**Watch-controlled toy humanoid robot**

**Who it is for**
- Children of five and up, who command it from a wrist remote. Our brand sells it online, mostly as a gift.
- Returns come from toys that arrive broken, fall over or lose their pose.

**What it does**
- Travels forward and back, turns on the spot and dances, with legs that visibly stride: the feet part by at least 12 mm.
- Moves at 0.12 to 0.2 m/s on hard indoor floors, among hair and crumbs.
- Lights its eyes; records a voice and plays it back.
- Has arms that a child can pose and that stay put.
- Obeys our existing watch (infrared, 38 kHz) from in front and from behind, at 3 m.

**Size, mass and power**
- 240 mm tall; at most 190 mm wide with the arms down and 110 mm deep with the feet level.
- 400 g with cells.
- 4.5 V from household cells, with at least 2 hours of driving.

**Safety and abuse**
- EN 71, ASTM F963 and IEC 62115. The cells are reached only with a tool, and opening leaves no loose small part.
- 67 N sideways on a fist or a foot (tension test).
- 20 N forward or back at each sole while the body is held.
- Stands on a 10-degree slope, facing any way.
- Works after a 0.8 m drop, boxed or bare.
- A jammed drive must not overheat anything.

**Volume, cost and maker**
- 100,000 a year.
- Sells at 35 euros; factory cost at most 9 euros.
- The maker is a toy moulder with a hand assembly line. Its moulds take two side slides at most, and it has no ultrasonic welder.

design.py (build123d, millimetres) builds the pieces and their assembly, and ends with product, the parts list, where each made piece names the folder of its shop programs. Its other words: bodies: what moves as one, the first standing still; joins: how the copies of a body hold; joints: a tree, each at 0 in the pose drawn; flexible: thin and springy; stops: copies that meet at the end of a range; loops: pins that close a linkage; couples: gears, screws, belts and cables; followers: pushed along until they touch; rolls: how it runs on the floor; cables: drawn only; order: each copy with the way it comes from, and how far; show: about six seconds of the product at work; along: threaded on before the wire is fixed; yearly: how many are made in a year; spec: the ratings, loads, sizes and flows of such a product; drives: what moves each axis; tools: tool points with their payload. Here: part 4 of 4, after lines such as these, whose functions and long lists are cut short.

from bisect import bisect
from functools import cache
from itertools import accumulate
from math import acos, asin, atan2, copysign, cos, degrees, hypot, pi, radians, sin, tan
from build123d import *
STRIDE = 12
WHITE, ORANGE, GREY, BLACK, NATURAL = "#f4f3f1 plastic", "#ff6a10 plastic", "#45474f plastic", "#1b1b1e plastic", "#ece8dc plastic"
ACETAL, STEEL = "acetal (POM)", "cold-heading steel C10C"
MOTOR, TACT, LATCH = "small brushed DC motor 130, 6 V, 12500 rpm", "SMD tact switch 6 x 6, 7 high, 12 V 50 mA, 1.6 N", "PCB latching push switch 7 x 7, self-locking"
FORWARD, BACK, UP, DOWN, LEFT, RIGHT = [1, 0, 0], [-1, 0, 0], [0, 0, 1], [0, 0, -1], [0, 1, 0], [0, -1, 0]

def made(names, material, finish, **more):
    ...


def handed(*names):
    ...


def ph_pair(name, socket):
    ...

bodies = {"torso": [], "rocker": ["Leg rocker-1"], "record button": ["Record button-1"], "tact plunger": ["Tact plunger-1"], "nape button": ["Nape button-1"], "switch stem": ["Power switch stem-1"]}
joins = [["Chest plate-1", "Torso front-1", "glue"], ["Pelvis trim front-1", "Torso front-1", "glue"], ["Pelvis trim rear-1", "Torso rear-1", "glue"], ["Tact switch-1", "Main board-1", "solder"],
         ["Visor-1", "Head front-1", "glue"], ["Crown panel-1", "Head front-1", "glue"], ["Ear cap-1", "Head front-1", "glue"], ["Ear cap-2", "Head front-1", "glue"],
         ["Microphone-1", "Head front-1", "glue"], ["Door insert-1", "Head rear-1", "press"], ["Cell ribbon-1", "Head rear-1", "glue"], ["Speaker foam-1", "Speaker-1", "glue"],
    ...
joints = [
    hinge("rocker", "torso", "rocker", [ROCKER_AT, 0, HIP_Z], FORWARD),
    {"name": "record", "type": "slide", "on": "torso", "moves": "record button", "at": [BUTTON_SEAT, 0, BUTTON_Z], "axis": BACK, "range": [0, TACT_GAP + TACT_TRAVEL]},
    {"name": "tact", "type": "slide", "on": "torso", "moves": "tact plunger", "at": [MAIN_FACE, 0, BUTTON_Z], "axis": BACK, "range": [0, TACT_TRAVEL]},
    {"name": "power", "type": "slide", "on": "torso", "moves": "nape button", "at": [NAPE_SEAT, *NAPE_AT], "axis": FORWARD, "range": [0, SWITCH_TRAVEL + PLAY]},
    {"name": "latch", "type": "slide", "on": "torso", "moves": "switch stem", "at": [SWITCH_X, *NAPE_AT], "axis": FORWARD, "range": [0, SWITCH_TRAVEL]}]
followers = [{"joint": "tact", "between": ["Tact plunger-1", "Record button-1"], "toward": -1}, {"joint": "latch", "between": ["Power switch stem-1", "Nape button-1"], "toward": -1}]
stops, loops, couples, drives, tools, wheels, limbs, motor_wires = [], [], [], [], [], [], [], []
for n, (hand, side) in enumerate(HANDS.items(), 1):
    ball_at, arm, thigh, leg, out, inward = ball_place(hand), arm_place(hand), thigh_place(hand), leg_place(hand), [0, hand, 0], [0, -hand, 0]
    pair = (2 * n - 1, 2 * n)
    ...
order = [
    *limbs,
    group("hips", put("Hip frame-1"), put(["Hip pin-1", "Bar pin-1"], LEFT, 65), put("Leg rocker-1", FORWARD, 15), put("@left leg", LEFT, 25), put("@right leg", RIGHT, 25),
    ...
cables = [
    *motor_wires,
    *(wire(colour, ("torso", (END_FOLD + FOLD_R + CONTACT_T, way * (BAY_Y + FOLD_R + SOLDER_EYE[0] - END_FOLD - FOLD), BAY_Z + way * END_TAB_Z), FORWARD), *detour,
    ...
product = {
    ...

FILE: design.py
    "yearly": 100000,
    "pieces": {
        **made(["Torso front", "Torso rear", "Head front", "Head rear", "Battery door", *handed("Thigh outer", "Thigh inner"), "Speaker clamp", "Wire clamp", "Switch keeper", "Gear case", "Gear cover"], "ABS", WHITE),
        **made(["Ear cap", "Nape button", "Pelvis trim front", "Pelvis trim rear", *handed("Shoulder front", "Shoulder rear", "Fist front", "Fist rear"),
                "Hip frame", "Leg bar", "Knee pad", "Instep", "Toe cap", "Side panel"], "ABS", ORANGE),
        **made(["Arm stem"], ACETAL, GREY),  # ABS would yield at the elbow
        **made(["Forearm outer", "Forearm inner", *handed("Leg outer", "Leg inner"), "Sole"], "ABS", GREY),
        **made(["Crown panel", "Chest plate", "Record button", "Eye mask"], "ABS", BLACK),
        **made(["Visor"], "PC", "#121216 plastic"),  # smoked: it passes the eyes' light and the infrared
        **made(["Nape plug"], "PC", ORANGE),  # its dye passes the infrared
        **made(["Eye diffuser"], "PS", WHITE),  # opal
        **made(["First gear", "Second gear", "Output gear", "Leg rocker", "Wheel", "Roller"], ACETAL, NATURAL),
        **made(["Tyre"], "TPE", "black rubber"),
        **made(["Bar pin", "Knee pin", "Axle"], STEEL, "nickel"),
        **made(["Hip pin"], "bolt steel 23MnB4", "nickel"),
        **made(["Bridge contact", "End contact"], "steel DC01", "nickel", set=True),
        **made(["Cell spring"], "spring steel", "nickel", flexible=True),
        **made(["Main board", "Face board"], "FR4", "green"),
        "Screw": {"bought": "TAPPING 2.3x8"}, "Cell": {"bought": "CELL AA", "grams": 23}, "Friction ring": {"bought": "ORING 10x1.5"},
        "Swing ring": {"bought": "ORING 13x1.5"}, "Gear shaft": {"bought": "ISO2338 2x14"}, "Roller pin": {"bought": "ISO2338 2x20"}, "Hip clip": {"bought": "DIN6799 4", "flexible": True},
        "Door screw": {"bought": "ISO7045 M2x6"}, "Door insert": {"bought": "INSERT M2x4"},
        "Retaining washer": {"bought": "push-on retaining washer for M2 screws, 4.5 x 0.4", "material": "pa66", "finish": "white plastic", "grams": 0.01},
        **ph_pair("Supply", "cells"), **ph_pair("Head", "head"), **ph_pair("Back", "back"), **ph_pair("Motor", "left motor"),
        "Rear receiver": {"bought": "infrared receiver TSOP38238, 38 kHz, 2.5 to 5.5 V", "material": "epoxy", "finish": "black plastic", "grams": 0.3},
        "Motor": {"bought": MOTOR, "material": "steel", "finish": "zinc steel", "grams": 16.6}, "Motor shaft": {"bought": MOTOR, "material": "steel", "finish": "steel", "grams": 0.27},
        "Motor pinion": {"bought": "motor pinion, module 0.5, 8 teeth, for a 2 mm shaft", "material": ACETAL, "finish": NATURAL, "grams": 0.09},
        "Speaker": {"bought": "mylar toy speaker, 28 across and 5 deep, 8 ohm 0.5 W", "material": "zinc steel", "finish": "zinc steel", "grams": 5.5},
        "Speaker foam": {"bought": "self-adhesive EVA foam ring 28 x 24 x 1.5", "material": "EVA foam", "finish": "black foam", "grams": 0.02},
        "Cell ribbon": {"bought": "polyester ribbon, 8 wide", "material": "fabric", "finish": "black fabric", "grams": 0.08},
        "Suppressor": {"bought": "axial ceramic capacitor 100 nF 50 V", "material": "ceramic", "finish": "#d8a13a plastic", "grams": 0.1},
        "Microphone": {"bought": "electret microphone 6027 with solder pads, 1 to 10 V", "material": "aluminium", "finish": "aluminium", "grams": 0.25},
        "Tact switch": {"bought": TACT, "material": "pa6", "finish": "black plastic", "grams": 0.25}, "Tact plunger": {"bought": TACT, "material": "pom", "finish": "grey plastic", "grams": 0.06},
        "Power switch": {"bought": LATCH, "material": "pa66", "finish": "black plastic", "grams": 0.62}, "Power switch stem": {"bought": LATCH, "material": "pom", "finish": "white plastic", "grams": 0.08}},
    "bodies": bodies, "joins": joins, "joints": joints, "stops": stops, "loops": loops, "couples": couples, "followers": followers, "drives": drives, "tools": tools,
    "rolls": {"along": FORWARD, "wheels": wheels},
    "cables": cables,
    "order": order,
    "show": [{"light": True, "move": {"roll": 40, "left hip": -2 * STRIDE, "left swing": -70, "right swing": 70}, "seconds": 1.2},
             {"move": {"roll": 80, "left hip": 0, "left swing": 0, "right swing": 0}, "seconds": 1.2},
             {"move": {"roll": 120, "left hip": -2 * STRIDE, "left swing": -70, "right swing": 70}, "seconds": 1.2},
             {"move": {"left hip": -STRIDE, "left lift": 48, "right lift": 46, "left twist": 60, "right twist": 60, "left wrist": -90, "right wrist": -90}, "seconds": 1.2},
             {"move": {"roll": 80, "left hip": 0, "left swing": 0, "right swing": 0, "left lift": 0, "right lift": 0, "left twist": 0, "right twist": 0, "left wrist": 0, "right wrist": 0}, "seconds": 1.4}],
    "spec": {"size": [None, None, 240], "grams": 400, "volts": 4.5}}
